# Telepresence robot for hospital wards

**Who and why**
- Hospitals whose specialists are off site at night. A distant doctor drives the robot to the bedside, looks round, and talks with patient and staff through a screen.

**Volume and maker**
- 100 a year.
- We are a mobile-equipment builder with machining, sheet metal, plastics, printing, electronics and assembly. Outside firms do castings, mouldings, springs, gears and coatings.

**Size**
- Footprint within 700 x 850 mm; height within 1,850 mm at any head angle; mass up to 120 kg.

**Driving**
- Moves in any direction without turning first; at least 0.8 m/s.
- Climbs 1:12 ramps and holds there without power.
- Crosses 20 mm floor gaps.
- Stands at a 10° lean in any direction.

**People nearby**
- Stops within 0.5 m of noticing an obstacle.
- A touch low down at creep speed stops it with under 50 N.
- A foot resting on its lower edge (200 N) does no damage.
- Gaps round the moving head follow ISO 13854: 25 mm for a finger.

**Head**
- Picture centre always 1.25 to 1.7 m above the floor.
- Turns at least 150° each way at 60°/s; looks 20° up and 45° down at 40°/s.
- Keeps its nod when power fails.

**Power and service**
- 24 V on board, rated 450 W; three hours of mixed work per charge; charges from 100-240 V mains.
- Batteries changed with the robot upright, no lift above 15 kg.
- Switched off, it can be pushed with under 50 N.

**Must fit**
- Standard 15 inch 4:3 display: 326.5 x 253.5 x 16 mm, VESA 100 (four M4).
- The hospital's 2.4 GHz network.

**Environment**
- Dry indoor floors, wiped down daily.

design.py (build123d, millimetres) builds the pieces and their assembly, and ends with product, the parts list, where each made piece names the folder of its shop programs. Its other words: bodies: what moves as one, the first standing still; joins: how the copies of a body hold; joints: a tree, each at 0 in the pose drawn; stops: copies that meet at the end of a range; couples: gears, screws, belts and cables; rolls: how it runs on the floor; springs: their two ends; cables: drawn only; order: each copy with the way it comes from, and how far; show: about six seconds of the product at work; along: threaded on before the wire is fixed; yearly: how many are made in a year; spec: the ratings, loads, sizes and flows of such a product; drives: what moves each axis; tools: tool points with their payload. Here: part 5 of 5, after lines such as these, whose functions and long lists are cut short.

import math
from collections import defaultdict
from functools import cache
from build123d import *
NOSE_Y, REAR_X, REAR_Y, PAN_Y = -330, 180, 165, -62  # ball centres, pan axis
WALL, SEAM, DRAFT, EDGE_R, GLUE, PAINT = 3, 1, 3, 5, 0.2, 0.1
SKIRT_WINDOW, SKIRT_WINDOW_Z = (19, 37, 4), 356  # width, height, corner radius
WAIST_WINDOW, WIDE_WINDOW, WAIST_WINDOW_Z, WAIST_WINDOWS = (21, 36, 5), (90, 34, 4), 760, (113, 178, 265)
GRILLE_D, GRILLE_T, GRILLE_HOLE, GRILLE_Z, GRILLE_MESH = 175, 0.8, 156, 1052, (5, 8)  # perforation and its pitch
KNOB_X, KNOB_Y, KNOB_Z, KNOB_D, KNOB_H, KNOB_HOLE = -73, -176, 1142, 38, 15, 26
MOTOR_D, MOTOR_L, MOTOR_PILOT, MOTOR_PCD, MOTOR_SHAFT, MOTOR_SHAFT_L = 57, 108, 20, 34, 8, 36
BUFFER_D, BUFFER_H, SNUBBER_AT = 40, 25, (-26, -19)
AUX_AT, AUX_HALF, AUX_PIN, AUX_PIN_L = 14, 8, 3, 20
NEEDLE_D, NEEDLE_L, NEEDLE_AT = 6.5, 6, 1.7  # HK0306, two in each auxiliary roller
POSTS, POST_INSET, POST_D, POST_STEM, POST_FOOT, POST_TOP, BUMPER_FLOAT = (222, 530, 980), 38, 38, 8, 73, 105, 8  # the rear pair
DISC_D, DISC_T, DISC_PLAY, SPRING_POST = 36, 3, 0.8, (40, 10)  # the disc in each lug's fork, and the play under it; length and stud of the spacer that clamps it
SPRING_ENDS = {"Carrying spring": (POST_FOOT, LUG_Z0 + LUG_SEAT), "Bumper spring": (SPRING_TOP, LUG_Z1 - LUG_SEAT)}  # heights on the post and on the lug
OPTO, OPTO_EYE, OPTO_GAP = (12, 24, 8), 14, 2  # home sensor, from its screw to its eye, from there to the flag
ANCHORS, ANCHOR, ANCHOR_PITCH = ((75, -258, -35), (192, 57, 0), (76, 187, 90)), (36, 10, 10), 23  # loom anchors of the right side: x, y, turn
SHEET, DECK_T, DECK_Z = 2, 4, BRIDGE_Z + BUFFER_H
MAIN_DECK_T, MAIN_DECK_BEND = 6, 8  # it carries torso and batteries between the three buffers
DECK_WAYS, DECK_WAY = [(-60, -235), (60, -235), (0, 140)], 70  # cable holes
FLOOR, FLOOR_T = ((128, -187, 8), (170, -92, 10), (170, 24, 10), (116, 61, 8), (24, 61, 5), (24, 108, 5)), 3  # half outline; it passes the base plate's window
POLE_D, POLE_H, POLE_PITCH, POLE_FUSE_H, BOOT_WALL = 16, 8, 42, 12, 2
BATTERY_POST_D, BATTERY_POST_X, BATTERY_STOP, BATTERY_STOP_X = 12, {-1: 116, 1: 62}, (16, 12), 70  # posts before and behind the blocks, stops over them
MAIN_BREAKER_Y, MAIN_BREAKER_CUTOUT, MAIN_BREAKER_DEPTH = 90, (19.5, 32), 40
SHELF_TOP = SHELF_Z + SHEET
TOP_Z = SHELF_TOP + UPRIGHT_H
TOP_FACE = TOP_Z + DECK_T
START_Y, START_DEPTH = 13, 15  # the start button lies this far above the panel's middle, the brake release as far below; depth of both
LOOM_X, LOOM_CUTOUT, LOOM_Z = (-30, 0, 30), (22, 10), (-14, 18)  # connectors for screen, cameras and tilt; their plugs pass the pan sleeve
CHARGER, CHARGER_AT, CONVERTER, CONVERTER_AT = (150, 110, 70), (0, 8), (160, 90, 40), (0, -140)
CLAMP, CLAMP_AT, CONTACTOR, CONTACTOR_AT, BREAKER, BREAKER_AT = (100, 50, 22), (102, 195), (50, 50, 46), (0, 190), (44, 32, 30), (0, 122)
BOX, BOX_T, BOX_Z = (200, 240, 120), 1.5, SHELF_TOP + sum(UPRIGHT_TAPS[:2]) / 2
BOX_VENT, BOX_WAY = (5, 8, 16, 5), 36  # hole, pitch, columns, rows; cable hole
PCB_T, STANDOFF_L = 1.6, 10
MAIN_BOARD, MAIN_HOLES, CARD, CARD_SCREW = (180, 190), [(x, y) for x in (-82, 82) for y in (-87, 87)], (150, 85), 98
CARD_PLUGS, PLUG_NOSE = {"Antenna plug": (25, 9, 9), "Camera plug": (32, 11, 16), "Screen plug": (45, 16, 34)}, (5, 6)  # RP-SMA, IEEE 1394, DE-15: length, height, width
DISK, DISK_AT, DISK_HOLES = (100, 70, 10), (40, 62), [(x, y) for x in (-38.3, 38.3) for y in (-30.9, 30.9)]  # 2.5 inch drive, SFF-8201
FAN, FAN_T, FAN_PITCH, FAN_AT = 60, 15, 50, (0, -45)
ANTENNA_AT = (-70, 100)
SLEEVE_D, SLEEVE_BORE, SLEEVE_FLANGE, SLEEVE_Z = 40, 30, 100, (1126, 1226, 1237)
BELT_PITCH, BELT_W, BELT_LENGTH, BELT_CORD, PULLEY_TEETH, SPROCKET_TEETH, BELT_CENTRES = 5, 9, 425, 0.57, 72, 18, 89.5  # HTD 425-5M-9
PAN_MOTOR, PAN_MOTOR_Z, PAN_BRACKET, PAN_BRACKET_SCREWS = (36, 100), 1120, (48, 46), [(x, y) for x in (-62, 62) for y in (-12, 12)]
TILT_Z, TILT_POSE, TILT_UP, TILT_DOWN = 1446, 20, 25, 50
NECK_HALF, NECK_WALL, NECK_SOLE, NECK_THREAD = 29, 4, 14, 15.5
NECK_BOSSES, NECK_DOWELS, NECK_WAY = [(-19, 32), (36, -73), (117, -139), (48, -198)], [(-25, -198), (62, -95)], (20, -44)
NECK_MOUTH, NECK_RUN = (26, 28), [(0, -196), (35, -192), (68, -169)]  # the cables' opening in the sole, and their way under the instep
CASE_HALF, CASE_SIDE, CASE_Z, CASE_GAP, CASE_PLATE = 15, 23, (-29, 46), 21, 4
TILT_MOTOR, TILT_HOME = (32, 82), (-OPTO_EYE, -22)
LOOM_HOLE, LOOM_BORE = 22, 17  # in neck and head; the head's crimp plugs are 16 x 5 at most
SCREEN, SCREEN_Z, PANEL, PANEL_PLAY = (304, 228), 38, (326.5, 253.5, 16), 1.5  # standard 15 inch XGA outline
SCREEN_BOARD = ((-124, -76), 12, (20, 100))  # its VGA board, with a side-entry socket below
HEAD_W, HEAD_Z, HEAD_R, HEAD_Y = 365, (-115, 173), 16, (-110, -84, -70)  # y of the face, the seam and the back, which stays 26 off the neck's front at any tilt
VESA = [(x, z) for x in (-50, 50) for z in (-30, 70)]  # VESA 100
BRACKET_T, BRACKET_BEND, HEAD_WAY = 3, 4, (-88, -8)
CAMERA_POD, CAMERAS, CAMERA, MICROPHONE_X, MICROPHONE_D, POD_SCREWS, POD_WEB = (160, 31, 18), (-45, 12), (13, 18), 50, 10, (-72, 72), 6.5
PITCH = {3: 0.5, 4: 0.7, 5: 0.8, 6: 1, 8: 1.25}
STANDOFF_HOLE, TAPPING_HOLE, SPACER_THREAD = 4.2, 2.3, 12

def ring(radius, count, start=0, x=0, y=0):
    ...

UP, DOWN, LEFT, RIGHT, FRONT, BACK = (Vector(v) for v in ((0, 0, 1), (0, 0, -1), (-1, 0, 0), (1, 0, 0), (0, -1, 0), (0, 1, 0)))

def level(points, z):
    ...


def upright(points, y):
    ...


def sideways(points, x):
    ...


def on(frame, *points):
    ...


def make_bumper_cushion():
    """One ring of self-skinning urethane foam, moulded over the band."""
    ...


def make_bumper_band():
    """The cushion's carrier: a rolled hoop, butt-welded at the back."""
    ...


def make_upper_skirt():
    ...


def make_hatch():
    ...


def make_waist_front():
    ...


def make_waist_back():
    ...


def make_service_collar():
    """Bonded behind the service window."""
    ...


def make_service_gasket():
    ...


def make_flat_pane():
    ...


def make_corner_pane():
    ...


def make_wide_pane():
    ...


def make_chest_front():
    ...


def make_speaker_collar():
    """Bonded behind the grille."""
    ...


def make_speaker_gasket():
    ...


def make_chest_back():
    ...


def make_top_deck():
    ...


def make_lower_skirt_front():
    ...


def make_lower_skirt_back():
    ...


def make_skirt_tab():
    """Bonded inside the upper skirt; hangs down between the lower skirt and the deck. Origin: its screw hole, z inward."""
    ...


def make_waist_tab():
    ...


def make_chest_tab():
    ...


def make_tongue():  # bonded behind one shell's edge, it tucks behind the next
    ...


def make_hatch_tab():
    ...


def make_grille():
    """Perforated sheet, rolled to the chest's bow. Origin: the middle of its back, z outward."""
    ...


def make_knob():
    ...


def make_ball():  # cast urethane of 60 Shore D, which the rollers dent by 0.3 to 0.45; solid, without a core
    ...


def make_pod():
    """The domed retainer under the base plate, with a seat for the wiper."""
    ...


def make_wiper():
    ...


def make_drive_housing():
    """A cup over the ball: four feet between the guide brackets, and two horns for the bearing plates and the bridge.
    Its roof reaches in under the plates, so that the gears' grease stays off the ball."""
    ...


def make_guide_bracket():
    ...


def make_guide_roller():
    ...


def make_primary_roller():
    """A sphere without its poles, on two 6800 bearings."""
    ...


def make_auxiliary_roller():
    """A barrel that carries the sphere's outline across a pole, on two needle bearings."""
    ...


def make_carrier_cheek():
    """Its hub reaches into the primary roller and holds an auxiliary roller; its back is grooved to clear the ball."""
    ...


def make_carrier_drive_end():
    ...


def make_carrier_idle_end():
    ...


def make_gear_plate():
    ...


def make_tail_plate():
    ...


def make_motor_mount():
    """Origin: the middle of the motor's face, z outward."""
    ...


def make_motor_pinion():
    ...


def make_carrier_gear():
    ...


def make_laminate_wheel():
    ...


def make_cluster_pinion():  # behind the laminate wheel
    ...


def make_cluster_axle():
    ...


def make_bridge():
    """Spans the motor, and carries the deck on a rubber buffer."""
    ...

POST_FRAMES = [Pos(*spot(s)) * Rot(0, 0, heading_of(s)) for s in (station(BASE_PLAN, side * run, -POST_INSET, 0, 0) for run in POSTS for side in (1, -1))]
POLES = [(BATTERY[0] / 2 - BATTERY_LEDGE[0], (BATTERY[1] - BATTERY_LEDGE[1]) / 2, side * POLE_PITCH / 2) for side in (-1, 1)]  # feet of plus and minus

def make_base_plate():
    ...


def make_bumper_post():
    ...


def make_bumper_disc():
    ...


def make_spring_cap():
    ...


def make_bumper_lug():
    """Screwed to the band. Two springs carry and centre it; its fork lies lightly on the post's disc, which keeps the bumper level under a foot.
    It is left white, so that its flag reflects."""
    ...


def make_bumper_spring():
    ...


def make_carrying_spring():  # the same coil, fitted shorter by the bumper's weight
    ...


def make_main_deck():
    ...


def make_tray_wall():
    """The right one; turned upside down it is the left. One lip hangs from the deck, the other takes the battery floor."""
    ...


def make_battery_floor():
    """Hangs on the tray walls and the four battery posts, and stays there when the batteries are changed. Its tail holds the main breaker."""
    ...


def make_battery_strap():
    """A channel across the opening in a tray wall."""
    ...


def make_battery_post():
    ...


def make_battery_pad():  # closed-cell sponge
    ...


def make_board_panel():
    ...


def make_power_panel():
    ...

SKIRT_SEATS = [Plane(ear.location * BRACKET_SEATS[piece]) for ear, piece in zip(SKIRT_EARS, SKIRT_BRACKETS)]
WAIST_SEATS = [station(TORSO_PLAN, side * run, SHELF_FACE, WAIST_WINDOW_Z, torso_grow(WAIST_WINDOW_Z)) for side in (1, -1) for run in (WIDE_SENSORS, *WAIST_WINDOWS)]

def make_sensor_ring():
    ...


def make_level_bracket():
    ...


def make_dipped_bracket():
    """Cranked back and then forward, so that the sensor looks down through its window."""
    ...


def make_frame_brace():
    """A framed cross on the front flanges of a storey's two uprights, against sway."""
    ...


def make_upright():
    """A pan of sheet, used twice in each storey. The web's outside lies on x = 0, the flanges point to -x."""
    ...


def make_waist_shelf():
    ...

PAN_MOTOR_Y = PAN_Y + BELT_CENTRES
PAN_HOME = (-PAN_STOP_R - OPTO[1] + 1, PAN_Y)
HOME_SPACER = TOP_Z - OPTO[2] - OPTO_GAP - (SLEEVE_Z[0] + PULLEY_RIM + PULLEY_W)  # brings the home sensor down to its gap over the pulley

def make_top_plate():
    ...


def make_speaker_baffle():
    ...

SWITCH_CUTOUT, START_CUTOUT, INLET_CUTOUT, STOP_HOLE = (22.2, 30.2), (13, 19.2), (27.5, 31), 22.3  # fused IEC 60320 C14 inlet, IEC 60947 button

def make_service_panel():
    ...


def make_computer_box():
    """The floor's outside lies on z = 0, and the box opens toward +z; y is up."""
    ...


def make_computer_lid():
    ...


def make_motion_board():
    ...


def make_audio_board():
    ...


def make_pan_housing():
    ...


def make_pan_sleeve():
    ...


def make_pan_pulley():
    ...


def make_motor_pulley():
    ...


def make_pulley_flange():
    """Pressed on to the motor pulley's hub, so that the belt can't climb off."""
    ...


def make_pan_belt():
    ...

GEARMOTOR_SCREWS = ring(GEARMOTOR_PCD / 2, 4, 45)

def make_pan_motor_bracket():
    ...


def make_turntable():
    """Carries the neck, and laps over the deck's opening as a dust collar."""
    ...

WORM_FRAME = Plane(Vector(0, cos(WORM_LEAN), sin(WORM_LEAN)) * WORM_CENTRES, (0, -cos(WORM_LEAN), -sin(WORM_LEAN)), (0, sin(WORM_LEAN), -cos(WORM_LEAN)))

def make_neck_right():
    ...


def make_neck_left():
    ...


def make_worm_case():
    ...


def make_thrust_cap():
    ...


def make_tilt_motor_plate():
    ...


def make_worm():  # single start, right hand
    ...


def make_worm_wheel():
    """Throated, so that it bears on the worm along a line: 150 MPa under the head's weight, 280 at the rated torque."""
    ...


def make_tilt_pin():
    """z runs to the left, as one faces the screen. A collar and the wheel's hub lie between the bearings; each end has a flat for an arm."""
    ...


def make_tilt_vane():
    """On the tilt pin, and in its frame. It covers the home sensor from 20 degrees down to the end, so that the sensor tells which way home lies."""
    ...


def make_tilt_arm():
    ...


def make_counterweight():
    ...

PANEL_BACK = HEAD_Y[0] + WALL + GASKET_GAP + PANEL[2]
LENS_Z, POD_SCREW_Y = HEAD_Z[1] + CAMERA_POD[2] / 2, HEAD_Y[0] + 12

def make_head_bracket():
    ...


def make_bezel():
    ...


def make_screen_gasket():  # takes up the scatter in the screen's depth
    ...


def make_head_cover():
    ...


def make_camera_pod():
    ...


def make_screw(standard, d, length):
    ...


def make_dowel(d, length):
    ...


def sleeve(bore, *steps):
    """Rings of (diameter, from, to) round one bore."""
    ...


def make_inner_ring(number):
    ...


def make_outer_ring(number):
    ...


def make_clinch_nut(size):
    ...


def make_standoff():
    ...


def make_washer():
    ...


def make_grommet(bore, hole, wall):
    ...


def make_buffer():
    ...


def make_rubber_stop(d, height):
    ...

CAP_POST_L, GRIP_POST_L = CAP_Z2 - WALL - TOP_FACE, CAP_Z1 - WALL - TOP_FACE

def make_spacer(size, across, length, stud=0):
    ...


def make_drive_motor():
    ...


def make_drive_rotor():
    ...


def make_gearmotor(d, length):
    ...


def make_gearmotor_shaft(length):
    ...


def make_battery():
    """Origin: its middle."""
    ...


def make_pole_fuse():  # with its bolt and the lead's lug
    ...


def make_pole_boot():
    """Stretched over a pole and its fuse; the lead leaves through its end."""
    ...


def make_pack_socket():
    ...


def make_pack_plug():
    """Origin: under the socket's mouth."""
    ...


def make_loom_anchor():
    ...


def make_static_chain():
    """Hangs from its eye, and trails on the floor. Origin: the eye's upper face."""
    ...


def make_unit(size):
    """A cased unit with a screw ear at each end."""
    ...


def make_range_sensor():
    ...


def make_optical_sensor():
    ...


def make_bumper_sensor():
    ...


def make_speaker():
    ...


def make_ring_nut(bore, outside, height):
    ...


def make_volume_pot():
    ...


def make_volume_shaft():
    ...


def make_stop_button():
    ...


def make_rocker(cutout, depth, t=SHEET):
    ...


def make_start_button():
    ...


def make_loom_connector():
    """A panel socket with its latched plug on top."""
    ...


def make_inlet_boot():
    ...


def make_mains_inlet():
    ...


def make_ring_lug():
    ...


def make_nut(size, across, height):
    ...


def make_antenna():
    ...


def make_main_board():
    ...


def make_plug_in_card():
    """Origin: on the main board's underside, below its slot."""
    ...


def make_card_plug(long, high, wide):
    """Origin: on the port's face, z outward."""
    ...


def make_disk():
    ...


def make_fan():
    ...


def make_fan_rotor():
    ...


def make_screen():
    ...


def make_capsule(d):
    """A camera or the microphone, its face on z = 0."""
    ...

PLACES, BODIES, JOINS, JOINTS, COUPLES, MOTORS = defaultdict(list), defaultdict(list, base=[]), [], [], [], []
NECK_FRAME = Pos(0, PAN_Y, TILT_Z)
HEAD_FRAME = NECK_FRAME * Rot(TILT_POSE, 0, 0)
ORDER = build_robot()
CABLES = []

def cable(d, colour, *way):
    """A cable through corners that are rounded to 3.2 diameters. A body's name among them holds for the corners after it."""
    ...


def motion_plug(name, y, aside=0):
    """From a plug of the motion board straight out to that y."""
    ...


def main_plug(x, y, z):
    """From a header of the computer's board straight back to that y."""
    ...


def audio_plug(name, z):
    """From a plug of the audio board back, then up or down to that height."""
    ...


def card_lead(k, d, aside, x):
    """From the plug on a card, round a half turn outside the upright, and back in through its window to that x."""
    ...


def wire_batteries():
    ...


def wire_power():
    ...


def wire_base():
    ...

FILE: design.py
def wire_range_sensors():
    """Five looms; each is looped through the plugs of eight sensors, the one at the back through four."""
    skirt, waist = ([seat.location for seat in seats[: len(seats) // 2 - 1 : -1] + seats[: len(seats) // 2]] for seats in (SKIRT_SEATS, WAIST_SEATS))
    back, skirt = skirt[-2:] + skirt[:2], skirt[2:-2]
    for group in (skirt[:8], skirt[8:16], skirt[16:], back, waist):
        for a, b in zip(group, group[1:]):
            cable(2.5, "grey", *on(a, (-9, -5, 5.2), (-9, -32, 5.2), (11, -32, 5)), *on(b, (-9, -32, 1.8), (-9, -5, 1.8)))
    over = lambda seat: on(seat, (-9, 30, -30), (-9, 30, 3.5), (-9, 5, 3.5))
    for plug, y, seat in (("J14", -222, skirt[7]), ("J15", -240, skirt[8]), ("J16", -234, skirt[16])):
        cable(3, "grey", *motion_plug(plug, y), (-86, y, 262), (-86, y, SKIRT_WINDOW_Z + 30), *over(seat))
    cable(3, "grey", *motion_plug("J17", -218), (-76, -228, 262), (-76, -228, 402), (-70, -36, 402), (-70, -36, WAIST_WINDOW_Z + 30), *over(waist[3]))
    cable(3, "grey", *motion_plug("J24", -215), (-98, -215, 115), (-98, -215, 172), (-82, -231, 262), (-82, -231, 394), (-82, 170, 394), *over(back[-1]))


def wire_torso():
    rise = lambda plug, x, y, z: [*motion_plug(plug, y), (x, y, 268), (x, y, z)]
    cable(3, "grey", *motion_plug("J19", -218), (-78, -218, 376), (54, 40, 376), *main_plug(54, 40, 796)[::-1])  # serial line
    tail = (0, PAN_MOTOR_Y + PAN_MOTOR[0] / 2, PAN_MOTOR_Z - PAN_MOTOR[1] + 6)
    cable(4, "black", *rise("J7", 45, -220, 410), (-40, -40, 410), (-40, -40, tail[2]), (-40, 70, tail[2]), (0, 70, tail[2]), tail)  # pan motor
    cable(2.5, "grey", *rise("J12", 60, -220, 418), (-60, -40, 418), (-60, -40, 1080), (-86, PAN_Y, 1110), (-86, PAN_Y, TOP_Z - HOME_SPACER - 2), (PAN_HOME[0] - 5, PAN_Y, TOP_Z - HOME_SPACER - 2))  # pan home
    cable(1.5, "grey", *main_plug(18, 48, 974), (18, 48, 999), (DISK[0] / 2 - DISK_AT[0], 48, 999))  # ribbon to the disk
    cable(3, "yellow", *audio_plug("J1", 1018), (58, 58, 1018), *main_plug(58, 58, 930)[::-1])  # 12 V to the audio board
    cable(3, "grey", *audio_plug("J2", 1024), (50, 56, 1024), *main_plug(50, 56, 945)[::-1])  # sound and volume steps
    cable(2, "black", (*ANTENNA_AT, TOP_FACE - 13), (*ANTENNA_AT, 1060), (-116, 62, 1030), *card_lead(0, 2, 22, -116)[::-1])  # antenna
    cable(4, "red", *audio_plug("J3", 1016), (-52, 60, 1016), (-52, -95, 1016), (-52, -95, GRILLE_Z), (-36, -95, GRILLE_Z))  # speaker
    cable(2.5, "grey", *audio_plug("J4", 1022), (KNOB_X, 60, 1022), (KNOB_X, -100, 1100), (KNOB_X, -131, 1118), (KNOB_X, -131, KNOB_Z - 8.5))  # volume encoder
    cable(2, "black", *audio_plug("J5", 895), (15, 114, 888), (15, 114, BOX_Z + FAN_AT[1] + FAN / 2))  # fan

    # Neck and head unplug at three connectors in the waist shelf, and lift off as one with the turntable.
    below, above = (SHELF_TOP + z for z in LOOM_Z)
    screen_x, camera_x, tilt_x = LOOM_X
    cable(4, "black", *rise("J8", 45, -232, 426), (tilt_x + 4, PAN_Y, 426), (tilt_x + 4, PAN_Y, below))
    cable(2.5, "grey", *rise("J13", 60, -232, 434), (tilt_x - 4, PAN_Y, 434), (tilt_x - 4, PAN_Y, below))
    for k, x, y in ((2, screen_x, -18), (1, camera_x, -25)):
        *way, end = card_lead(k, 6, -39, -114)
        cable(6, "black", *way, end, (-104, y, end.Z), (x, y, end.Z), (x, y, below - 30), (x, PAN_Y, below - 30), (x, PAN_Y, below))
    cable(3, "yellow", *main_plug(48, 52, 790), (48, 52, 660), (screen_x + 7, PAN_Y, 660), (screen_x + 7, PAN_Y, below))  # 12 V for the screen
    cable(2.5, "grey", *main_plug(62, 42, 794), (62, 42, 654), (camera_x + 7, PAN_Y, 654), (camera_x + 7, PAN_Y, below))  # microphone

    # From there the cables rise free to the pan sleeve, twisting over 390 mm, and run on up the neck.
    sleeve_way = lambda plug_x, x: [(plug_x, PAN_Y, above), (plug_x, PAN_Y, 780), (x, PAN_Y + 22, 860), (x, PAN_Y, 940), "neck", *on(NECK_FRAME, (x, 0, SLEEVE_Z[0] - TILT_Z - 5), *sideways(NECK_RUN, x))]
    socket = Pos(0, 0, CASE_Z[1] + CASE_PLATE + TILT_MOTOR[1] - 5)
    cable(4, "black", *sleeve_way(tilt_x + 4, 9), *on(NECK_FRAME, (9, 92, -142), (8, 105, -121)), *on(NECK_FRAME * WORM_FRAME.location * socket, (0, -8, 5)))  # tilt motor
    cable(2.5, "grey", *sleeve_way(tilt_x - 4, 4.5), *on(NECK_FRAME, (21, 98, -132), (21, 66, -78), (21, 44, -56), (21, 2, -40), (21, 2, TILT_HOME[1] - OPTO[0] / 2)))  # tilt home
    (way_y, way_z), (head_x, head_z) = NECK_WAY, HEAD_WAY
    neck_way = lambda d: [*on(NECK_FRAME, (-20, 104 + d, -132), (-20, 64 + d, -75 + d / 2), (-6, 43 + d / 2, -58 + d / 2), (-6, way_y, way_z + d), (head_x + 8 + d, way_y, way_z + d)),
                          "head", *on(HEAD_FRAME, (head_x + d, -6, head_z))]
    board_y, beside = PANEL_BACK + SCREEN_BOARD[1] / 2, SCREEN_BOARD[0][1] + 3
    cable(6, "black", *sleeve_way(screen_x, -8), *neck_way(-3.3), *on(HEAD_FRAME, (head_x - 3.3, board_y, head_z), (head_x - 3.3, board_y, SCREEN_BOARD[2][0])))  # VGA in micro-coax, and 12 V
    for k, x in enumerate((*CAMERAS, MICROPHONE_X)):  # micro-coax
        y, z, aside = PANEL_BACK + 4.5 + 3 * k, 112 - 4 * k, 1 + 2 * k
        cable(1.8, "black", *sleeve_way(camera_x + aside - 3, aside - 4.5), *neck_way(aside),
              *on(HEAD_FRAME, (head_x + aside, y, head_z), (beside, y, head_z + 16), (beside, y, z), (x, y, z), (x, PANEL_BACK + 4, 140), (x, PANEL_BACK + 4, LENS_Z), (x, HEAD_Y[0] + 1 + CAMERA[1], LENS_Z)))


wire_batteries()
wire_power()
wire_base()
wire_range_sensors()
wire_torso()


def made(material, finish):
    return {"material": material, "finish": finish}


def bought(name, grams, finish, threads=(), **more):
    return {"bought": name, "grams": grams, "finish": finish, **({"threads": threads} if threads else {}), **more}


def thread(is_male, d, start, run, pitch=None):
    return [{"male": is_male, "d": d, "pitch": pitch or PITCH[d], "from": start, "to": Vector(start) + run}]


def male(d, z0, z1, pitch=None):
    return thread(True, d, (0, 0, z0), UP * (z1 - z0), pitch)


def female(d, points, z0, z1, pitch=None):
    return [t for start in level(points, z0) for t in thread(False, d, start, UP * (z1 - z0), pitch)]


DRIVE_MOTOR = "brush DC servo motor 57 mm, 24 V 100 W, 3000 rpm, 0.32 N m, with 500-line encoder and spring-applied brake of 0.25 N m (coil 0.25 A, hand release)"
PAN_GEARMOTOR = "DC motor 36 mm, 24 V 20 W, with encoder and gearhead for 60 rpm and 0.9 N m"
TILT_GEARMOTOR = "DC motor 32 mm, 24 V 20 W, with encoder and gearhead for 335 rpm and 0.42 N m"
PAN_BEARING, BOX_FAN, VOLUME = "ball bearing 6908-2RS, 40 x 62 x 12", "fan 60 x 15, 12 V 1.5 W", "rotary encoder with detents, 5 V, 6 mm D shaft"
MADE = {
    "Base plate": made("mild steel S235", "black paint"),
    "Drive housing": made("aluminium 6061-T6", "aluminium"),
    "Guide bracket": made("aluminium 6061-T6", "aluminium"),
    "Guide roller": made("acetal (POM)", "#e8e2cc plastic"),
    "Tail plate": made("aluminium 6061-T6", "aluminium"),
    "Gear plate": made("aluminium 6061-T6", "aluminium"),
    "Primary roller": made("bearing steel 100Cr6", "steel"),
    "Auxiliary roller": made("bearing steel 100Cr6", "steel"),
    "Carrier cheek": made("steel C45", "steel"),
    "Carrier drive end": made("steel C45", "steel"),
    "Carrier idle end": made("steel C45", "steel"),
    "Cluster axle": made("steel C45", "steel"),
    "Carrier gear": made("steel C45", "steel"),
    "Cluster pinion": made("steel C45", "steel"),
    "Laminate wheel": made("phenolic laminate", "#6b3524 plastic"),
    "Motor pinion": made("steel C45", "steel"),
    "Motor mount": made("aluminium 6061-T6", "aluminium"),
    "Bridge": made("aluminium 5052-H32", "aluminium"),
    "Ball": made("TPU", "#c49a62 plastic"),
    "Pod": made("acetal (POM)", "black plastic"),
    "Wiper": made("felt", "dark grey felt"),
    "Bumper post": made("aluminium 6061-T6", "aluminium"),
    "Bumper band": made("aluminium 5052-H32", "black paint"),
    "Bumper cushion": made("foam", "#181a1a plastic"),
    "Bumper disc": made("mild steel S235", "zinc steel"),
    "Spring cap": made("aluminium 6061-T6", "aluminium"),
    "Battery post": made("aluminium 6061-T6", "aluminium"),
    "Tray wall": made("steel DC01", "zinc steel"),
    "Battery floor": made("mild steel S235", "zinc steel"),
    "Battery strap": made("steel DC01", "black paint"),
    "Board panel": made("steel DC01", "zinc steel"),
    "Power panel": made("steel DC01", "zinc steel"),
    "Motion board": made("FR4", "green"),
    "Main deck": made("mild steel S235", "zinc steel"),
    "Sensor ring": made("aluminium 5052-H32", "aluminium"),
    "Upright": made("structural steel S355", "zinc steel"),
    "Upper skirt": made("ABS", "white paint"),
    "Skirt tab": made("aluminium 5052-H32", "aluminium"),
    "Hatch tab": made("steel DC01", "zinc steel"),
    "Hatch": made("ABS", "white paint"),
    "Tongue": made("aluminium 5052-H32", "aluminium"),
    "Lower skirt front": made("ABS", "white paint"),
    "Lower skirt back": made("ABS", "white paint"),
    "Service panel": made("steel DC01", "zinc steel"),
    "Waist shelf": made("steel DC01", "zinc steel"),
    "Computer box": made("steel DC01", "zinc steel"),
    "Computer lid": made("steel DC01", "zinc steel"),
    "Audio board": made("FR4", "green"),
    "Top plate": made("mild steel S235", "zinc steel"),
    "Pan housing": made("aluminium 6061-T6", "aluminium"),
    "Pan sleeve": made("aluminium 6061-T6", "aluminium"),
    "Pan pulley": made("aluminium 6061-T6", "aluminium"),
    "Motor pulley": made("aluminium 6061-T6", "aluminium"),
    "Pulley flange": made("aluminium 6061-T6", "aluminium"),
    "Pan motor bracket": made("steel DC01", "zinc steel"),
    "Speaker baffle": made("steel DC01", "black paint"),
    "Waist front": made("ABS", "white paint"),
    "Waist back": made("ABS", "white paint"),
    "Waist tab": made("aluminium 5052-H32", "aluminium"),
    "Chest front": made("ABS", "white paint"),
    "Chest back": made("ABS", "white paint"),
    "Chest tab": made("aluminium 5052-H32", "aluminium"),
    "Grille": made("steel DC01", "black paint"),
    "Knob": made("PA12", "black plastic"),
    "Top deck": made("ABS", "white paint"),
    "Neck right": made("aluminium 6061-T6", "#3a4044 paint"),
    "Neck left": made("aluminium 6061-T6", "#3a4044 paint"),
    "Tilt pin": made("steel C45", "steel"),
    "Worm case": made("aluminium 6061-T6", "aluminium"),
    "Worm": made("steel C45", "steel"),
    "Thrust cap": made("aluminium 6061-T6", "aluminium"),
    "Tilt motor plate": made("aluminium 6061-T6", "aluminium"),
    "Turntable": made("aluminium 6061-T6", "white paint"),
    "Tilt arm": made("aluminium 6061-T6", "black paint"),
    "Counterweight": made("free-cutting steel 11SMnPb30", "black paint"),
    "Bezel": made("PA12", "#12141f paint"),
    "Camera pod": made("PA12", "black paint"),
    "Head bracket": made("structural steel S355", "black paint"),
    "Head cover": made("PA12", "#12141f paint"),
    "Screen gasket": made("foam", "black rubber"),
    "Tilt vane": made("aluminium 6061-T6", "aluminium"),
    "Frame brace": made("steel DC01", "zinc steel"),
    "Battery pad": made("foam", "black rubber"),
    "Speaker gasket": made("foam", "black rubber"),
    "Service gasket": made("foam", "black rubber"),
    "Flat pane": made("acrylic", "#8a8b8f plastic"),
    "Corner pane": made("acrylic", "#8a8b8f plastic"),
    "Wide pane": made("acrylic", "#8a8b8f plastic"),
    "Level bracket": made("aluminium 5052-H32", "aluminium"),
    "Dipped bracket": made("aluminium 5052-H32", "aluminium"),
    "Bumper lug": made("PA12", "white plastic"),
    "Bumper spring": made("spring steel", "steel"),
    "Carrying spring": made("spring steel", "steel"),
    "Service collar": made("PA12", "black plastic"),
    "Speaker collar": made("PA12", "black plastic"),
}
STANDARD = {
    "Cap screw M3x20": "ISO4762 M3x20",
    "Cap screw M4x14": "ISO4762 M4x14",
    "Cap screw M4x16": "ISO4762 M4x16",
    "Cap screw M4x20": "ISO4762 M4x20",
    "Cap screw M4x30": "ISO4762 M4x30",
    "Cap screw M5x12": "ISO4762 M5x12",
    "Cap screw M5x20": "ISO4762 M5x20",
    "Cap screw M5x25": "ISO4762 M5x25",
    "Cap screw M6x12": "ISO4762 M6x12",
    "Cap screw M6x16": "ISO4762 M6x16",
    "Button screw M3x5": "ISO7380 M3x5",
    "Button screw M3x6": "ISO7380 M3x6",
    "Button screw M3x8": "ISO7380 M3x8",
    "Button screw M3x10": "ISO7380 M3x10",
    "Button screw M4x6": "ISO7380 M4x6",
    "Button screw M4x8": "ISO7380 M4x8",
    "Button screw M4x12": "ISO7380 M4x12",
    "Button screw M8x12": "ISO7380 M8x12",
    "Button screw M8x16": "ISO7380 M8x16",
    "Sunk screw M3x10": "ISO10642 M3x10",
    "Sunk screw M4x16": "ISO10642 M4x16",
    "Sunk screw M5x14": "ISO10642 M5x14",
    "Sunk screw M6x20": "ISO10642 M6x20",
    "Set screw M3x4": "ISO4026 M3x4",
    "Set screw M3x8": "ISO4026 M3x8",
    "Set screw M4x5": "ISO4026 M4x5",
    "Set screw M5x8": "ISO4026 M5x8",
    "Tapping screw 2.9x6.5": "TAPPING 2.9x6.5",
    "Tapping screw 2.9x13": "TAPPING 2.9x13",
    "Dowel 4x12": "ISO2338 4x12",
    "Dowel 4x22": "ISO2338 4x22",
    "Dowel 5x14": "ISO2338 5x14",
    "Dowel 5x36": "ISO2338 5x36",
    "Dowel 6x20": "ISO2338 6x20",
    "Outer ring 688": "BEARING 688",
    "Inner ring 688": "BEARING 688",
    "Outer ring 6000": "BEARING 6000",
    "Inner ring 6000": "BEARING 6000",
    "Outer ring 6800": "BEARING 6800",
    "Inner ring 6800": "BEARING 6800",
    "Outer ring 6900": "BEARING 6900",
    "Inner ring 6900": "BEARING 6900",
    "Outer ring 6901": "BEARING 6901",
    "Inner ring 6901": "BEARING 6901",
    "Insert M3": "INSERT M3x4",
    "Earth stud": "STUD M4x12",
    "Nut M4": "ISO4032 M4",
    "Washer M4": "ISO7089 M4",
    "Clinch nut M3": "CLINCH M3",
    "Clinch nut M4": "CLINCH M4",
    "Clinch nut M6": "CLINCH M6",
    "Standoff": "STANDOFF M3x10",
}
UNITS = {
    "Outer ring 6908": bought(PAN_BEARING, 75, "steel"),
    "Inner ring 6908": bought(PAN_BEARING, 37, "steel"),
    "Drive motor": bought(DRIVE_MOTOR, 1650, "zinc steel", female(4, ring(MOTOR_PCD / 2, 4, 45), 0, -8)),
    "Drive rotor": bought(DRIVE_MOTOR, 26, "steel"),
    "Rubber buffer": bought("anti-vibration mount 40 x 25, M8 female at both ends", 85, "black plastic", female(8, [(0, 0)], 0, 11) + female(8, [(0, 0)], BUFFER_H, BUFFER_H - 11)),
    "Snubber": bought("bump stop 16 x 23 with M4 stud", 9, "black plastic", male(4, 0, -4)),
    "Optical sensor": bought("reflective optical sensor 5 V 20 mA with keyed socket", 4, "black plastic"),
    "Sensor spacer": bought(f"round spacer for M3, 3.2 x 8 x {HOME_SPACER}", 1, "zinc steel"),
    "Battery": bought("sealed lead-acid battery 12 V 38 Ah, AGM, 280 x 97 x 184, with front terminals and carrying grips", 12500, "dark grey plastic",
                      [t for pole in POLES for t in thread(False, 6, Vector(pole) + RIGHT * POLE_H, LEFT * (POLE_H + 2))]),
    "Pole fuse": bought("terminal fuse 60 A with M6 bolt, breaking capacity 5 kA", 25, "zinc steel", male(6, 0, -POLE_H)),
    "Pole boot": bought("insulating terminal boot, 16 mm", 3, "black rubber", material="rubber"),
    "Battery stop": bought("bump stop 16 x 12 with M4 stud", 6, "black plastic", male(4, 0, -4)),
    "Main breaker": bought("snap-in rocker circuit breaker, 32 V 50 A", 60, "black plastic"),
    "Release switch": bought("snap-in two-pole changeover rocker switch 19 x 13, 24 V 3 A", 6, "yellow plastic"),
    "Shunt regulator": bought("shunt regulator 28 V 50 W", 180, "aluminium"),
    "Contactor": bought("DC contactor 80 A, coil 24 V 0.3 A", 300, "black plastic"),
    "Fuse block": bought("three-way blade fuse block, 32 V, with fuses of 40 A, 10 A and 10 A", 70, "black plastic"),
    "Charger": bought("isolated lead-acid charger, 100-240 V to 24 V 8 A, with a drive-inhibit contact that opens on mains", 1600, "aluminium"),
    "Converter": bought("DC-DC converter 24 V to 12 V 12 A, with undervoltage cut-out", 600, "aluminium"),
    "Range sensor": bought("infrared range sensor Sharp GP2Y0A21, 5 V 30 mA", 4, "dark grey plastic"),
    "Stop button": bought("latching emergency stop switch 22 mm, normally closed, 24 V 6 A", 60, "red plastic", male(22, 0, -14, 1)),
    "Button nut": bought("ring nut M22 x 1", 3, "black plastic", female(22, [(0, 0)], 0, -5, 1)),
    "Main switch": bought("snap-in rocker switch 30 x 22, 24 V 20 A", 15, "black plastic"),
    "Mains inlet": bought("snap-in IEC C14 inlet with 4 A fuse, 250 V", 15, "black plastic"),
    "Ring lug": bought("crimp ring lug M4 for 1.5 mm2", 1, "zinc steel"),
    "Lock washer": bought("serrated lock washer DIN 6798 A4.3", 0.2, "zinc steel"),
    "Main board": bought("single-board computer 12 V 45 W with memory and heat sink", 620, "#1f6b3a plastic"),
    "Plug-in card": bought("PCI card 5 W (IEEE 1394, 802.11 radio, video)", 110, "#1f6b3a plastic", thread(False, 3, (BOX[0] / 2 - BOX_T, 6, CARD_SCREW - STANDOFF_L), LEFT * 6)),
    "Disk": bought("2.5 inch disk drive 5 V 2 W", 100, "steel", female(3, DISK_HOLES, 0, 6)),
    "Fan": bought(BOX_FAN, 30, "black plastic"),
    "Fan rotor": bought(BOX_FAN, 15, "black plastic"),
    "Pan gearmotor": bought(PAN_GEARMOTOR, 420, "zinc steel", female(3, GEARMOTOR_SCREWS, 0, -8)),
    "Pan gearmotor shaft": bought(PAN_GEARMOTOR, 13, "steel"),
    "Pan belt": bought(f"timing belt HTD {BELT_LENGTH}-5M-{BELT_W}", 16, "black rubber"),
    "Speaker": bought("loudspeaker 165 mm, 8 ohm 20 W", 700, "black plastic"),
    "Volume pot": bought(VOLUME, 10, "steel", male(7, -SHEET, 7, 0.75)),
    "Volume shaft": bought(VOLUME, 4, "steel"),
    "Panel nut": bought("panel nut M7 x 0.75", 1, "zinc steel", female(7, [(0, 0)], 0, 2, 0.75)),
    "Spring post": bought("hexagon spacer M4 x 40, male and female", 13, "zinc steel", male(4, 0, -SPRING_POST[1]) + female(4, [(0, 0)], SPRING_POST[0], SPRING_POST[0] - SPACER_THREAD)),
    "Grip post": bought("hexagon spacer M4 x 60, male and female", 19, "zinc steel", male(4, 0, -DECK_T) + female(4, [(0, 0)], GRIP_POST_L, GRIP_POST_L - SPACER_THREAD)),
    "Deck post": bought("hexagon spacer M3 x 75, male and female", 15, "zinc steel", male(3, 0, -DECK_T) + female(3, [(0, 0)], CAP_POST_L, CAP_POST_L - SPACER_THREAD)),
    "Antenna": bought("2.4 GHz stub antenna with M7 bulkhead thread", 12, "black plastic", male(7, 0, -13, 0.75)),
    "Tilt gearmotor": bought(TILT_GEARMOTOR, 300, "zinc steel", female(3, GEARMOTOR_SCREWS, 0, -8)),
    "Tilt gearmotor shaft": bought(TILT_GEARMOTOR, 11, "steel"),
    "Neck grommet": bought("rubber grommet 17 x 22 x 4", 1, "black rubber", material="rubber"),
    "Head grommet": bought("rubber grommet 17 x 22 x 3", 1, "black rubber", material="rubber"),
    "Deck grommet": bought("rubber grommet 64 x 70 x 6", 8, "black rubber", material="rubber"),
    "Box grommet": bought("rubber grommet 30 x 36 x 1.5", 3, "black rubber", material="rubber"),
    "Wide camera": bought("wide-angle camera module 5 V 1 W", 12, "#30384a plastic"),
    "Zoom camera": bought("narrow-angle camera module with digital zoom, 5 V 1 W", 14, "#30384a plastic"),
    "Microphone": bought("directional electret microphone in a rubber sleeve, 10 mm", 3, "black plastic"),
    "Screen": bought("15 inch 4:3 LCD kit: panel on a VESA 100 tray, VGA board with crimp socket, 12 V 20 W", 1800, "#c9d3d8 plastic", [t for hole in upright(VESA, PANEL_BACK) for t in thread(False, 4, hole, FRONT * 8)]),
    "Needle bearing": bought("drawn-cup needle roller bearing HK0306, 3 x 6.5 x 6, greased for life", 1, "steel"),
    "Roller pin": bought("hardened and ground dowel pin ISO 8734 3 x 20, 60 HRC", 1.1, "steel"),
    "Bumper sensor": bought("convergent reflective optical sensor, 1 mm spot at 2 mm, Schmitt output, 5 V 20 mA, with keyed socket", 5, "black plastic"),
    "Loom anchor": bought("cable tie anchor with two M5 inserts", 5, "black plastic", female(5, ring(ANCHOR_PITCH / 2, 2), 0, ANCHOR[2])),
    "Static chain": bought("antistatic drag chain with M4 eye", 3, "zinc steel"),
    "Pack socket": bought("two-pole battery connector SB50, 50 A, screwed half", 35, "red plastic"),
    "Pack plug": bought("two-pole battery connector SB50, 50 A, free half", 35, "red plastic"),
    "Start button": bought("snap-in momentary push switch 19 x 13, normally open, 24 V 3 A", 6, "green plastic"),
    "Inlet boot": bought("insulating boot for a fused IEC C14 inlet", 6, "black rubber", material="rubber"),
    "Loom connector": bought("keyed 14-way snap-in panel connector with latching plug, 3 mm pitch, 5 A", 8, "black plastic"),
    "Worm wheel": bought("throated worm wheel of bronze CuSn12, module 1.25, 40 teeth, for a single-start 16 mm worm, bored 12 H7 with a 4 mm pin hole", 200, "bronze", material="phosphor bronze"),
    "Antenna plug": bought("straight RP-SMA plug", 5, "brass"),
    "Camera plug": bought("moulded IEEE 1394 plug, six ways", 8, "black plastic"),
    "Screen plug": bought("moulded DE-15 VGA plug", 25, "blue plastic"),
}

if __name__ == "__main__":

    def copies(name, piece):
        return [place * piece for place in PLACES[name]]

    assembly = Compound(children=[
        *copies("Base plate", make_base_plate()),  # Base plate

        *copies("Drive housing", make_drive_housing()),  # Drive housing
        *copies("Guide bracket", make_guide_bracket()),  # Guide bracket
        *copies("Guide roller", make_guide_roller()),  # Guide roller
        *copies("Tail plate", make_tail_plate()),  # Tail plate
        *copies("Gear plate", make_gear_plate()),  # Gear plate
        *copies("Primary roller", make_primary_roller()),  # Primary roller
        *copies("Auxiliary roller", make_auxiliary_roller()),  # Auxiliary roller
        *copies("Carrier cheek", make_carrier_cheek()),  # Carrier cheek
        *copies("Carrier drive end", make_carrier_drive_end()),  # Carrier drive end
        *copies("Carrier idle end", make_carrier_idle_end()),  # Carrier idle end
        *copies("Cluster axle", make_cluster_axle()),  # Cluster axle
        *copies("Carrier gear", make_carrier_gear()),  # Carrier gear
        *copies("Cluster pinion", make_cluster_pinion()),  # Cluster pinion
        *copies("Laminate wheel", make_laminate_wheel()),  # Laminate wheel
        *copies("Motor pinion", make_motor_pinion()),  # Motor pinion
        *copies("Motor mount", make_motor_mount()),  # Motor mount
        *copies("Bridge", make_bridge()),  # Bridge
        *copies("Ball", make_ball()),  # Ball
        *copies("Pod", make_pod()),  # Pod
        *copies("Wiper", make_wiper()),  # Wiper
        *copies("Bumper post", make_bumper_post()),  # Bumper post
        *copies("Bumper band", make_bumper_band()),  # Bumper band
        *copies("Bumper cushion", make_bumper_cushion()),  # Bumper cushion
        *copies("Bumper lug", make_bumper_lug()),  # Bumper lug
        *copies("Bumper spring", make_bumper_spring()),  # Bumper spring
        *copies("Spring cap", make_spring_cap()),  # Spring cap
        *copies("Tray wall", make_tray_wall()),  # Tray wall
        *copies("Battery floor", make_battery_floor()),  # Battery floor
        *copies("Battery strap", make_battery_strap()),  # Battery strap
        *copies("Board panel", make_board_panel()),  # Board panel
        *copies("Power panel", make_power_panel()),  # Power panel
        *copies("Motion board", make_motion_board()),  # Motion board
        *copies("Main deck", make_main_deck()),  # Main deck
        *copies("Sensor ring", make_sensor_ring()),  # Sensor ring
        *copies("Upright", make_upright()),  # Upright
        *copies("Upper skirt", make_upper_skirt()),  # Upper skirt
        *copies("Skirt tab", make_skirt_tab()),  # Skirt tab
        *copies("Hatch tab", make_hatch_tab()),  # Hatch tab
        *copies("Hatch", make_hatch()),  # Hatch
        *copies("Tongue", make_tongue()),  # Tongue
        *copies("Lower skirt front", make_lower_skirt_front()),  # Lower skirt front
        *copies("Lower skirt back", make_lower_skirt_back()),  # Lower skirt back
        *copies("Service panel", make_service_panel()),  # Service panel
        *copies("Waist shelf", make_waist_shelf()),  # Waist shelf
        *copies("Computer box", make_computer_box()),  # Computer box
        *copies("Computer lid", make_computer_lid()),  # Computer lid
        *copies("Audio board", make_audio_board()),  # Audio board
        *copies("Top plate", make_top_plate()),  # Top plate
        *copies("Pan housing", make_pan_housing()),  # Pan housing
        *copies("Pan sleeve", make_pan_sleeve()),  # Pan sleeve
        *copies("Pan pulley", make_pan_pulley()),  # Pan pulley
        *copies("Motor pulley", make_motor_pulley()),  # Motor pulley
        *copies("Pulley flange", make_pulley_flange()),  # Pulley flange
        *copies("Pan motor bracket", make_pan_motor_bracket()),  # Pan motor bracket
        *copies("Speaker baffle", make_speaker_baffle()),  # Speaker baffle
        *copies("Waist front", make_waist_front()),  # Waist front
        *copies("Waist back", make_waist_back()),  # Waist back
        *copies("Waist tab", make_waist_tab()),  # Waist tab
        *copies("Chest front", make_chest_front()),  # Chest front
        *copies("Chest back", make_chest_back()),  # Chest back
        *copies("Chest tab", make_chest_tab()),  # Chest tab
        *copies("Grille", make_grille()),  # Grille
        *copies("Knob", make_knob()),  # Knob
        *copies("Top deck", make_top_deck()),  # Top deck
        *copies("Neck right", make_neck_right()),  # Neck right
        *copies("Neck left", make_neck_left()),  # Neck left
        *copies("Tilt pin", make_tilt_pin()),  # Tilt pin
        *copies("Worm wheel", make_worm_wheel()),  # Worm wheel
        *copies("Worm case", make_worm_case()),  # Worm case
        *copies("Worm", make_worm()),  # Worm
        *copies("Thrust cap", make_thrust_cap()),  # Thrust cap
        *copies("Tilt motor plate", make_tilt_motor_plate()),  # Tilt motor plate
        *copies("Turntable", make_turntable()),  # Turntable
        *copies("Tilt arm", make_tilt_arm()),  # Tilt arm
        *copies("Counterweight", make_counterweight()),  # Counterweight
        *copies("Bezel", make_bezel()),  # Bezel
        *copies("Camera pod", make_camera_pod()),  # Camera pod
        *copies("Head bracket", make_head_bracket()),  # Head bracket
        *copies("Head cover", make_head_cover()),  # Head cover
        *copies("Screen gasket", make_screen_gasket()),  # Screen gasket
        *copies("Tilt vane", make_tilt_vane()),  # Tilt vane
        *copies("Frame brace", make_frame_brace()),  # Frame brace
        *copies("Battery pad", make_battery_pad()),  # Battery pad
        *copies("Service collar", make_service_collar()),  # Service collar
        *copies("Service gasket", make_service_gasket()),  # Service gasket
        *copies("Flat pane", make_flat_pane()),  # Flat pane
        *copies("Corner pane", make_corner_pane()),  # Corner pane
        *copies("Wide pane", make_wide_pane()),  # Wide pane
        *copies("Speaker gasket", make_speaker_gasket()),  # Speaker gasket
        *copies("Speaker collar", make_speaker_collar()),  # Speaker collar
        *copies("Carrying spring", make_carrying_spring()),  # Carrying spring
        *copies("Bumper disc", make_bumper_disc()),  # Bumper disc
        *copies("Battery post", make_battery_post()),  # Battery post
        *copies("Level bracket", make_level_bracket()),  # Level bracket
        *copies("Dipped bracket", make_dipped_bracket()),  # Dipped bracket
        *copies("Cap screw M3x20", make_screw("ISO4762", 3, 20)),  # Cap screw M3x20
        *copies("Cap screw M4x14", make_screw("ISO4762", 4, 14)),  # Cap screw M4x14
        *copies("Cap screw M4x16", make_screw("ISO4762", 4, 16)),  # Cap screw M4x16
        *copies("Cap screw M4x20", make_screw("ISO4762", 4, 20)),  # Cap screw M4x20
        *copies("Cap screw M4x30", make_screw("ISO4762", 4, 30)),  # Cap screw M4x30
        *copies("Cap screw M5x12", make_screw("ISO4762", 5, 12)),  # Cap screw M5x12
        *copies("Cap screw M5x20", make_screw("ISO4762", 5, 20)),  # Cap screw M5x20
        *copies("Cap screw M5x25", make_screw("ISO4762", 5, 25)),  # Cap screw M5x25
        *copies("Cap screw M6x12", make_screw("ISO4762", 6, 12)),  # Cap screw M6x12
        *copies("Cap screw M6x16", make_screw("ISO4762", 6, 16)),  # Cap screw M6x16
        *copies("Button screw M3x5", make_screw("ISO7380", 3, 5)),  # Button screw M3x5
        *copies("Button screw M3x6", make_screw("ISO7380", 3, 6)),  # Button screw M3x6
        *copies("Button screw M3x8", make_screw("ISO7380", 3, 8)),  # Button screw M3x8
        *copies("Button screw M3x10", make_screw("ISO7380", 3, 10)),  # Button screw M3x10
        *copies("Button screw M4x6", make_screw("ISO7380", 4, 6)),  # Button screw M4x6
        *copies("Button screw M4x8", make_screw("ISO7380", 4, 8)),  # Button screw M4x8
        *copies("Button screw M4x12", make_screw("ISO7380", 4, 12)),  # Button screw M4x12
        *copies("Button screw M8x12", make_screw("ISO7380", 8, 12)),  # Button screw M8x12
        *copies("Button screw M8x16", make_screw("ISO7380", 8, 16)),  # Button screw M8x16
        *copies("Sunk screw M3x10", make_screw("ISO10642", 3, 10)),  # Sunk screw M3x10
        *copies("Sunk screw M4x16", make_screw("ISO10642", 4, 16)),  # Sunk screw M4x16
        *copies("Sunk screw M5x14", make_screw("ISO10642", 5, 14)),  # Sunk screw M5x14
        *copies("Sunk screw M6x20", make_screw("ISO10642", 6, 20)),  # Sunk screw M6x20
        *copies("Set screw M3x4", make_screw("ISO4026", 3, 4)),  # Set screw M3x4
        *copies("Set screw M3x8", make_screw("ISO4026", 3, 8)),  # Set screw M3x8
        *copies("Set screw M4x5", make_screw("ISO4026", 4, 5)),  # Set screw M4x5
        *copies("Set screw M5x8", make_screw("ISO4026", 5, 8)),  # Set screw M5x8
        *copies("Tapping screw 2.9x6.5", make_screw("TAPPING", 2.9, 6.5)),  # Tapping screw 2.9x6.5
        *copies("Tapping screw 2.9x13", make_screw("TAPPING", 2.9, 13)),  # Tapping screw 2.9x13
        *copies("Dowel 4x12", make_dowel(4, 12)),  # Dowel 4x12
        *copies("Dowel 4x22", make_dowel(4, 22)),  # Dowel 4x22
        *copies("Dowel 5x14", make_dowel(5, 14)),  # Dowel 5x14
        *copies("Dowel 5x36", make_dowel(5, 36)),  # Dowel 5x36
        *copies("Dowel 6x20", make_dowel(6, 20)),  # Dowel 6x20
        *copies("Outer ring 688", make_outer_ring(688)),  # Outer ring 688
        *copies("Inner ring 688", make_inner_ring(688)),  # Inner ring 688
        *copies("Outer ring 6000", make_outer_ring(6000)),  # Outer ring 6000
        *copies("Inner ring 6000", make_inner_ring(6000)),  # Inner ring 6000
        *copies("Outer ring 6800", make_outer_ring(6800)),  # Outer ring 6800
        *copies("Inner ring 6800", make_inner_ring(6800)),  # Inner ring 6800
        *copies("Outer ring 6900", make_outer_ring(6900)),  # Outer ring 6900
        *copies("Inner ring 6900", make_inner_ring(6900)),  # Inner ring 6900
        *copies("Outer ring 6901", make_outer_ring(6901)),  # Outer ring 6901
        *copies("Inner ring 6901", make_inner_ring(6901)),  # Inner ring 6901
        *copies("Insert M3", sleeve(3, (4, -4, 0))),  # Insert M3
        *copies("Earth stud", sleeve(0, (4, 0, 12))),  # Earth stud
        *copies("Nut M4", make_nut(4, 7, 3.2)),  # Nut M4
        *copies("Washer M4", make_washer()),  # Washer M4
        *copies("Clinch nut M3", make_clinch_nut(3)),  # Clinch nut M3
        *copies("Clinch nut M4", make_clinch_nut(4)),  # Clinch nut M4
        *copies("Clinch nut M6", make_clinch_nut(6)),  # Clinch nut M6
        *copies("Standoff", make_standoff()),  # Standoff
        *copies("Outer ring 6908", make_outer_ring(6908)),  # Outer ring 6908
        *copies("Inner ring 6908", make_inner_ring(6908)),  # Inner ring 6908
        *copies("Drive motor", make_drive_motor()),  # Drive motor
        *copies("Drive rotor", make_drive_rotor()),  # Drive rotor
        *copies("Rubber buffer", make_buffer()),  # Rubber buffer
        *copies("Snubber", make_rubber_stop(16, BUFFER_H - 2)),  # Snubber
        *copies("Optical sensor", make_optical_sensor()),  # Optical sensor
        *copies("Sensor spacer", sleeve(3.2, (8, 0, HOME_SPACER))),  # Sensor spacer
        *copies("Battery", make_battery()),  # Battery
        *copies("Pole fuse", make_pole_fuse()),  # Pole fuse
        *copies("Pole boot", make_pole_boot()),  # Pole boot
        *copies("Battery stop", make_rubber_stop(*BATTERY_STOP)),  # Battery stop
        *copies("Main breaker", make_rocker(MAIN_BREAKER_CUTOUT, MAIN_BREAKER_DEPTH, FLOOR_T)),  # Main breaker
        *copies("Release switch", make_rocker(START_CUTOUT, START_DEPTH)),  # Release switch
        *copies("Shunt regulator", make_unit(CLAMP)),  # Shunt regulator
        *copies("Contactor", make_unit(CONTACTOR)),  # Contactor
        *copies("Fuse block", make_unit(BREAKER)),  # Fuse block
        *copies("Charger", make_unit(CHARGER)),  # Charger
        *copies("Converter", make_unit(CONVERTER)),  # Converter
        *copies("Range sensor", make_range_sensor()),  # Range sensor
        *copies("Stop button", make_stop_button()),  # Stop button
        *copies("Button nut", make_ring_nut(22, 30, -5)),  # Button nut
        *copies("Main switch", make_rocker(SWITCH_CUTOUT, 26)),  # Main switch
        *copies("Mains inlet", make_mains_inlet()),  # Mains inlet
        *copies("Ring lug", make_ring_lug()),  # Ring lug
        *copies("Lock washer", sleeve(4.3, (8, 0, 0.5))),  # Lock washer
        *copies("Main board", make_main_board()),  # Main board
        *copies("Plug-in card", make_plug_in_card()),  # Plug-in card
        *copies("Disk", make_disk()),  # Disk
        *copies("Fan", make_fan()),  # Fan
        *copies("Fan rotor", make_fan_rotor()),  # Fan rotor
        *copies("Pan gearmotor", make_gearmotor(*PAN_MOTOR)),  # Pan gearmotor
        *copies("Pan gearmotor shaft", make_gearmotor_shaft(28)),  # Pan gearmotor shaft
        *copies("Pan belt", make_pan_belt()),  # Pan belt
        *copies("Speaker", make_speaker()),  # Speaker
        *copies("Volume pot", make_volume_pot()),  # Volume pot
        *copies("Volume shaft", make_volume_shaft()),  # Volume shaft
        *copies("Panel nut", make_ring_nut(7, 11, 2)),  # Panel nut
        *copies("Spring post", make_spacer(4, 7, *SPRING_POST)),  # Spring post
        *copies("Grip post", make_spacer(4, 7, GRIP_POST_L, DECK_T)),  # Grip post
        *copies("Deck post", make_spacer(3, 5.5, CAP_POST_L, DECK_T)),  # Deck post
        *copies("Antenna", make_antenna()),  # Antenna
        *copies("Tilt gearmotor", make_gearmotor(*TILT_MOTOR)),  # Tilt gearmotor
        *copies("Tilt gearmotor shaft", make_gearmotor_shaft(19)),  # Tilt gearmotor shaft
        *copies("Neck grommet", make_grommet(LOOM_BORE, LOOM_HOLE, NECK_WALL)),  # Neck grommet
        *copies("Head grommet", make_grommet(LOOM_BORE, LOOM_HOLE, WALL)),  # Head grommet
        *copies("Deck grommet", make_grommet(64, DECK_WAY, MAIN_DECK_T)),  # Deck grommet
        *copies("Box grommet", make_grommet(30, BOX_WAY, BOX_T)),  # Box grommet
        *copies("Wide camera", make_capsule(CAMERA[0])),  # Wide camera
        *copies("Zoom camera", make_capsule(CAMERA[0])),  # Zoom camera
        *copies("Microphone", make_capsule(MICROPHONE_D)),  # Microphone
        *copies("Screen", make_screen()),  # Screen
        *copies("Needle bearing", sleeve(AUX_PIN + 0.03, (NEEDLE_D, 0, NEEDLE_L))),  # Needle bearing
        *copies("Roller pin", make_dowel(AUX_PIN, AUX_PIN_L)),  # Roller pin
        *copies("Bumper sensor", make_bumper_sensor()),  # Bumper sensor
        *copies("Loom anchor", make_loom_anchor()),  # Loom anchor
        *copies("Static chain", make_static_chain()),  # Static chain
        *copies("Pack socket", make_pack_socket()),  # Pack socket
        *copies("Pack plug", make_pack_plug()),  # Pack plug
        *copies("Start button", make_start_button()),  # Start button
        *copies("Inlet boot", make_inlet_boot()),  # Inlet boot
        *copies("Loom connector", make_loom_connector()),  # Loom connector
        *copies("Antenna plug", make_card_plug(*CARD_PLUGS["Antenna plug"])),  # Antenna plug
        *copies("Camera plug", make_card_plug(*CARD_PLUGS["Camera plug"])),  # Camera plug
        *copies("Screen plug", make_card_plug(*CARD_PLUGS["Screen plug"])),  # Screen plug
    ])

product = {
    "name": "RP-7 telepresence robot",
    "yearly": 100,
    "pieces": {**{name: {"folder": name.lower().replace(" ", "_"), **piece} for name, piece in MADE.items()},
               **{name: {"bought": standard, **({"finish": "zinc steel"} if name.startswith(("Cap", "Button", "Sunk")) else {})} for name, standard in STANDARD.items()}, **UNITS},
    "bodies": BODIES,
    "joins": JOINS,
    "joints": JOINTS,
    "couples": COUPLES,
    "drives": MOTORS,
    "stops": [{"joint": "bump", "at": side * BUMPER_FLOAT, "between": ["Bumper band-1", "Base plate-1"]} for side in (1, -1)],
    "springs": [{"copy": f"{piece}-{k}", "from": ["base", frame.position + UP * fixed], "to": ["bumper", frame.position + UP * floating]}
                for piece, (fixed, floating) in SPRING_ENDS.items() for k, frame in enumerate(POST_FRAMES, 1)],
    "rolls": {"along": FRONT, "wheels": [["nose ball.lean", "Ball-1"], ["right ball.turn", "Ball-2"], ["left ball.turn", "Ball-3"]]},
    "tools": [{"on": "Screen-1", "at": (HEAD_FRAME * Pos(0, HEAD_Y[0], SCREEN_Z)).position, "payload_kg": 0}],
    # 24 V battery rail: two 12 V 38 Ah blocks, each with a 60 A fuse on its plus pole, boots, 6 mm2 leads and a 50 A plug; the sockets put them in series, behind the 50 A main breaker.
    #   The charger feeds it with 8 A through a 10 A fuse, from the fused mains inlet.
    # 24 V control rail, 8 A: 10 A fuse, main switch, then the converter, motion board J2 and the stop loop.
    # Stop loop, 0.4 A, in series: main switch, stop button, one pole of the release switch (J22.1), the charger's inhibit contact (J23), holding relay K4.
    #   Only the start button picks K4 up, so releasing the stop starts nothing. It lies across K4's contact (J22.2, J22.3), and is dead while the loop is open.
    #   K4 feeds the precharge, the contactor's coil (J3), the motor relays K1 to K3 and the brake relay K5. The controller reads K4 and the motor rail, and so finds a welded contactor.
    #   It switches the precharge, 0.2 A at most, and gives up after 2 s if the rail does not rise.
    #   When the relays or the motor rail drop, the ball motors are left open and their spring-applied brakes (J26 to J28, 2 A fuse) close: a stop from 0.96 m/s in 0.3 m, and a hold on 7 degrees.
    #   To push the robot, the release switch on the service panel lifts the brakes from the battery (J25), even with the main switch off; with a dead battery, each has its hand lever.
    # 24 V motor rail, 20 A rated and 36 A peak: 40 A fuse, contactor, motion board J1; the shunt regulator on J20, behind a 5 A fuse, takes the braking energy.
    #   Ball motors, 5.5 A rated and 11 A peak: VNH3SP30 bridges (36 V, 30 A) U1 to U3, each with an ACS711 for its current loop and a 10 A slow fuse; plugs J4 to J6, encoders J9 to J11.
    #   The current loops keep the base under 1.5 m/s2; a ball would lift at 2.5.
    #   Pan and tilt gearmotors, 1 A rated: DRV8871 bridges U4 and U5, which chop at 2.1 A and 1 A; plugs J7 and J8 with the encoders, home sensors J12 and J13.
    # 12 V rail, 9 A, from the converter: computer, screen, audio board (speaker J3, volume encoder J4, fan J5).
    # 5 V rail, 2 A, from U13 on the motion board: encoders, range sensors (J14 to J17, J24) and bumper sensors (J18); serial line to the computer on J19.
    # Static charge runs from the frame through the bonding lead to the base plate, and down the chain.
    "cables": CABLES,
    # Set screws, and all screws of the drives, pan stage and neck, go in with thread locker; gears and worm are greased.
    "order": ORDER,
    "show": [
        {"move": {"roll": 500, "tilt": -20}, "seconds": 1.6},
        {"move": {"pan": 90, "tilt": 0}, "seconds": 1.1},
        {"move": {"pan": -85, "tilt": 25}, "seconds": 2},
        {"move": {"pan": 0, "tilt": -30}, "seconds": 1.2},
        {"move": {"roll": 0, "tilt": 0}, "seconds": 1.4},
    ],
    "spec": {"size": [610, 760, 1598], "grams": 100000, "volts": 24, "watts": 450, "mates": [["Head bracket-1", "VESA 100"]]},
}
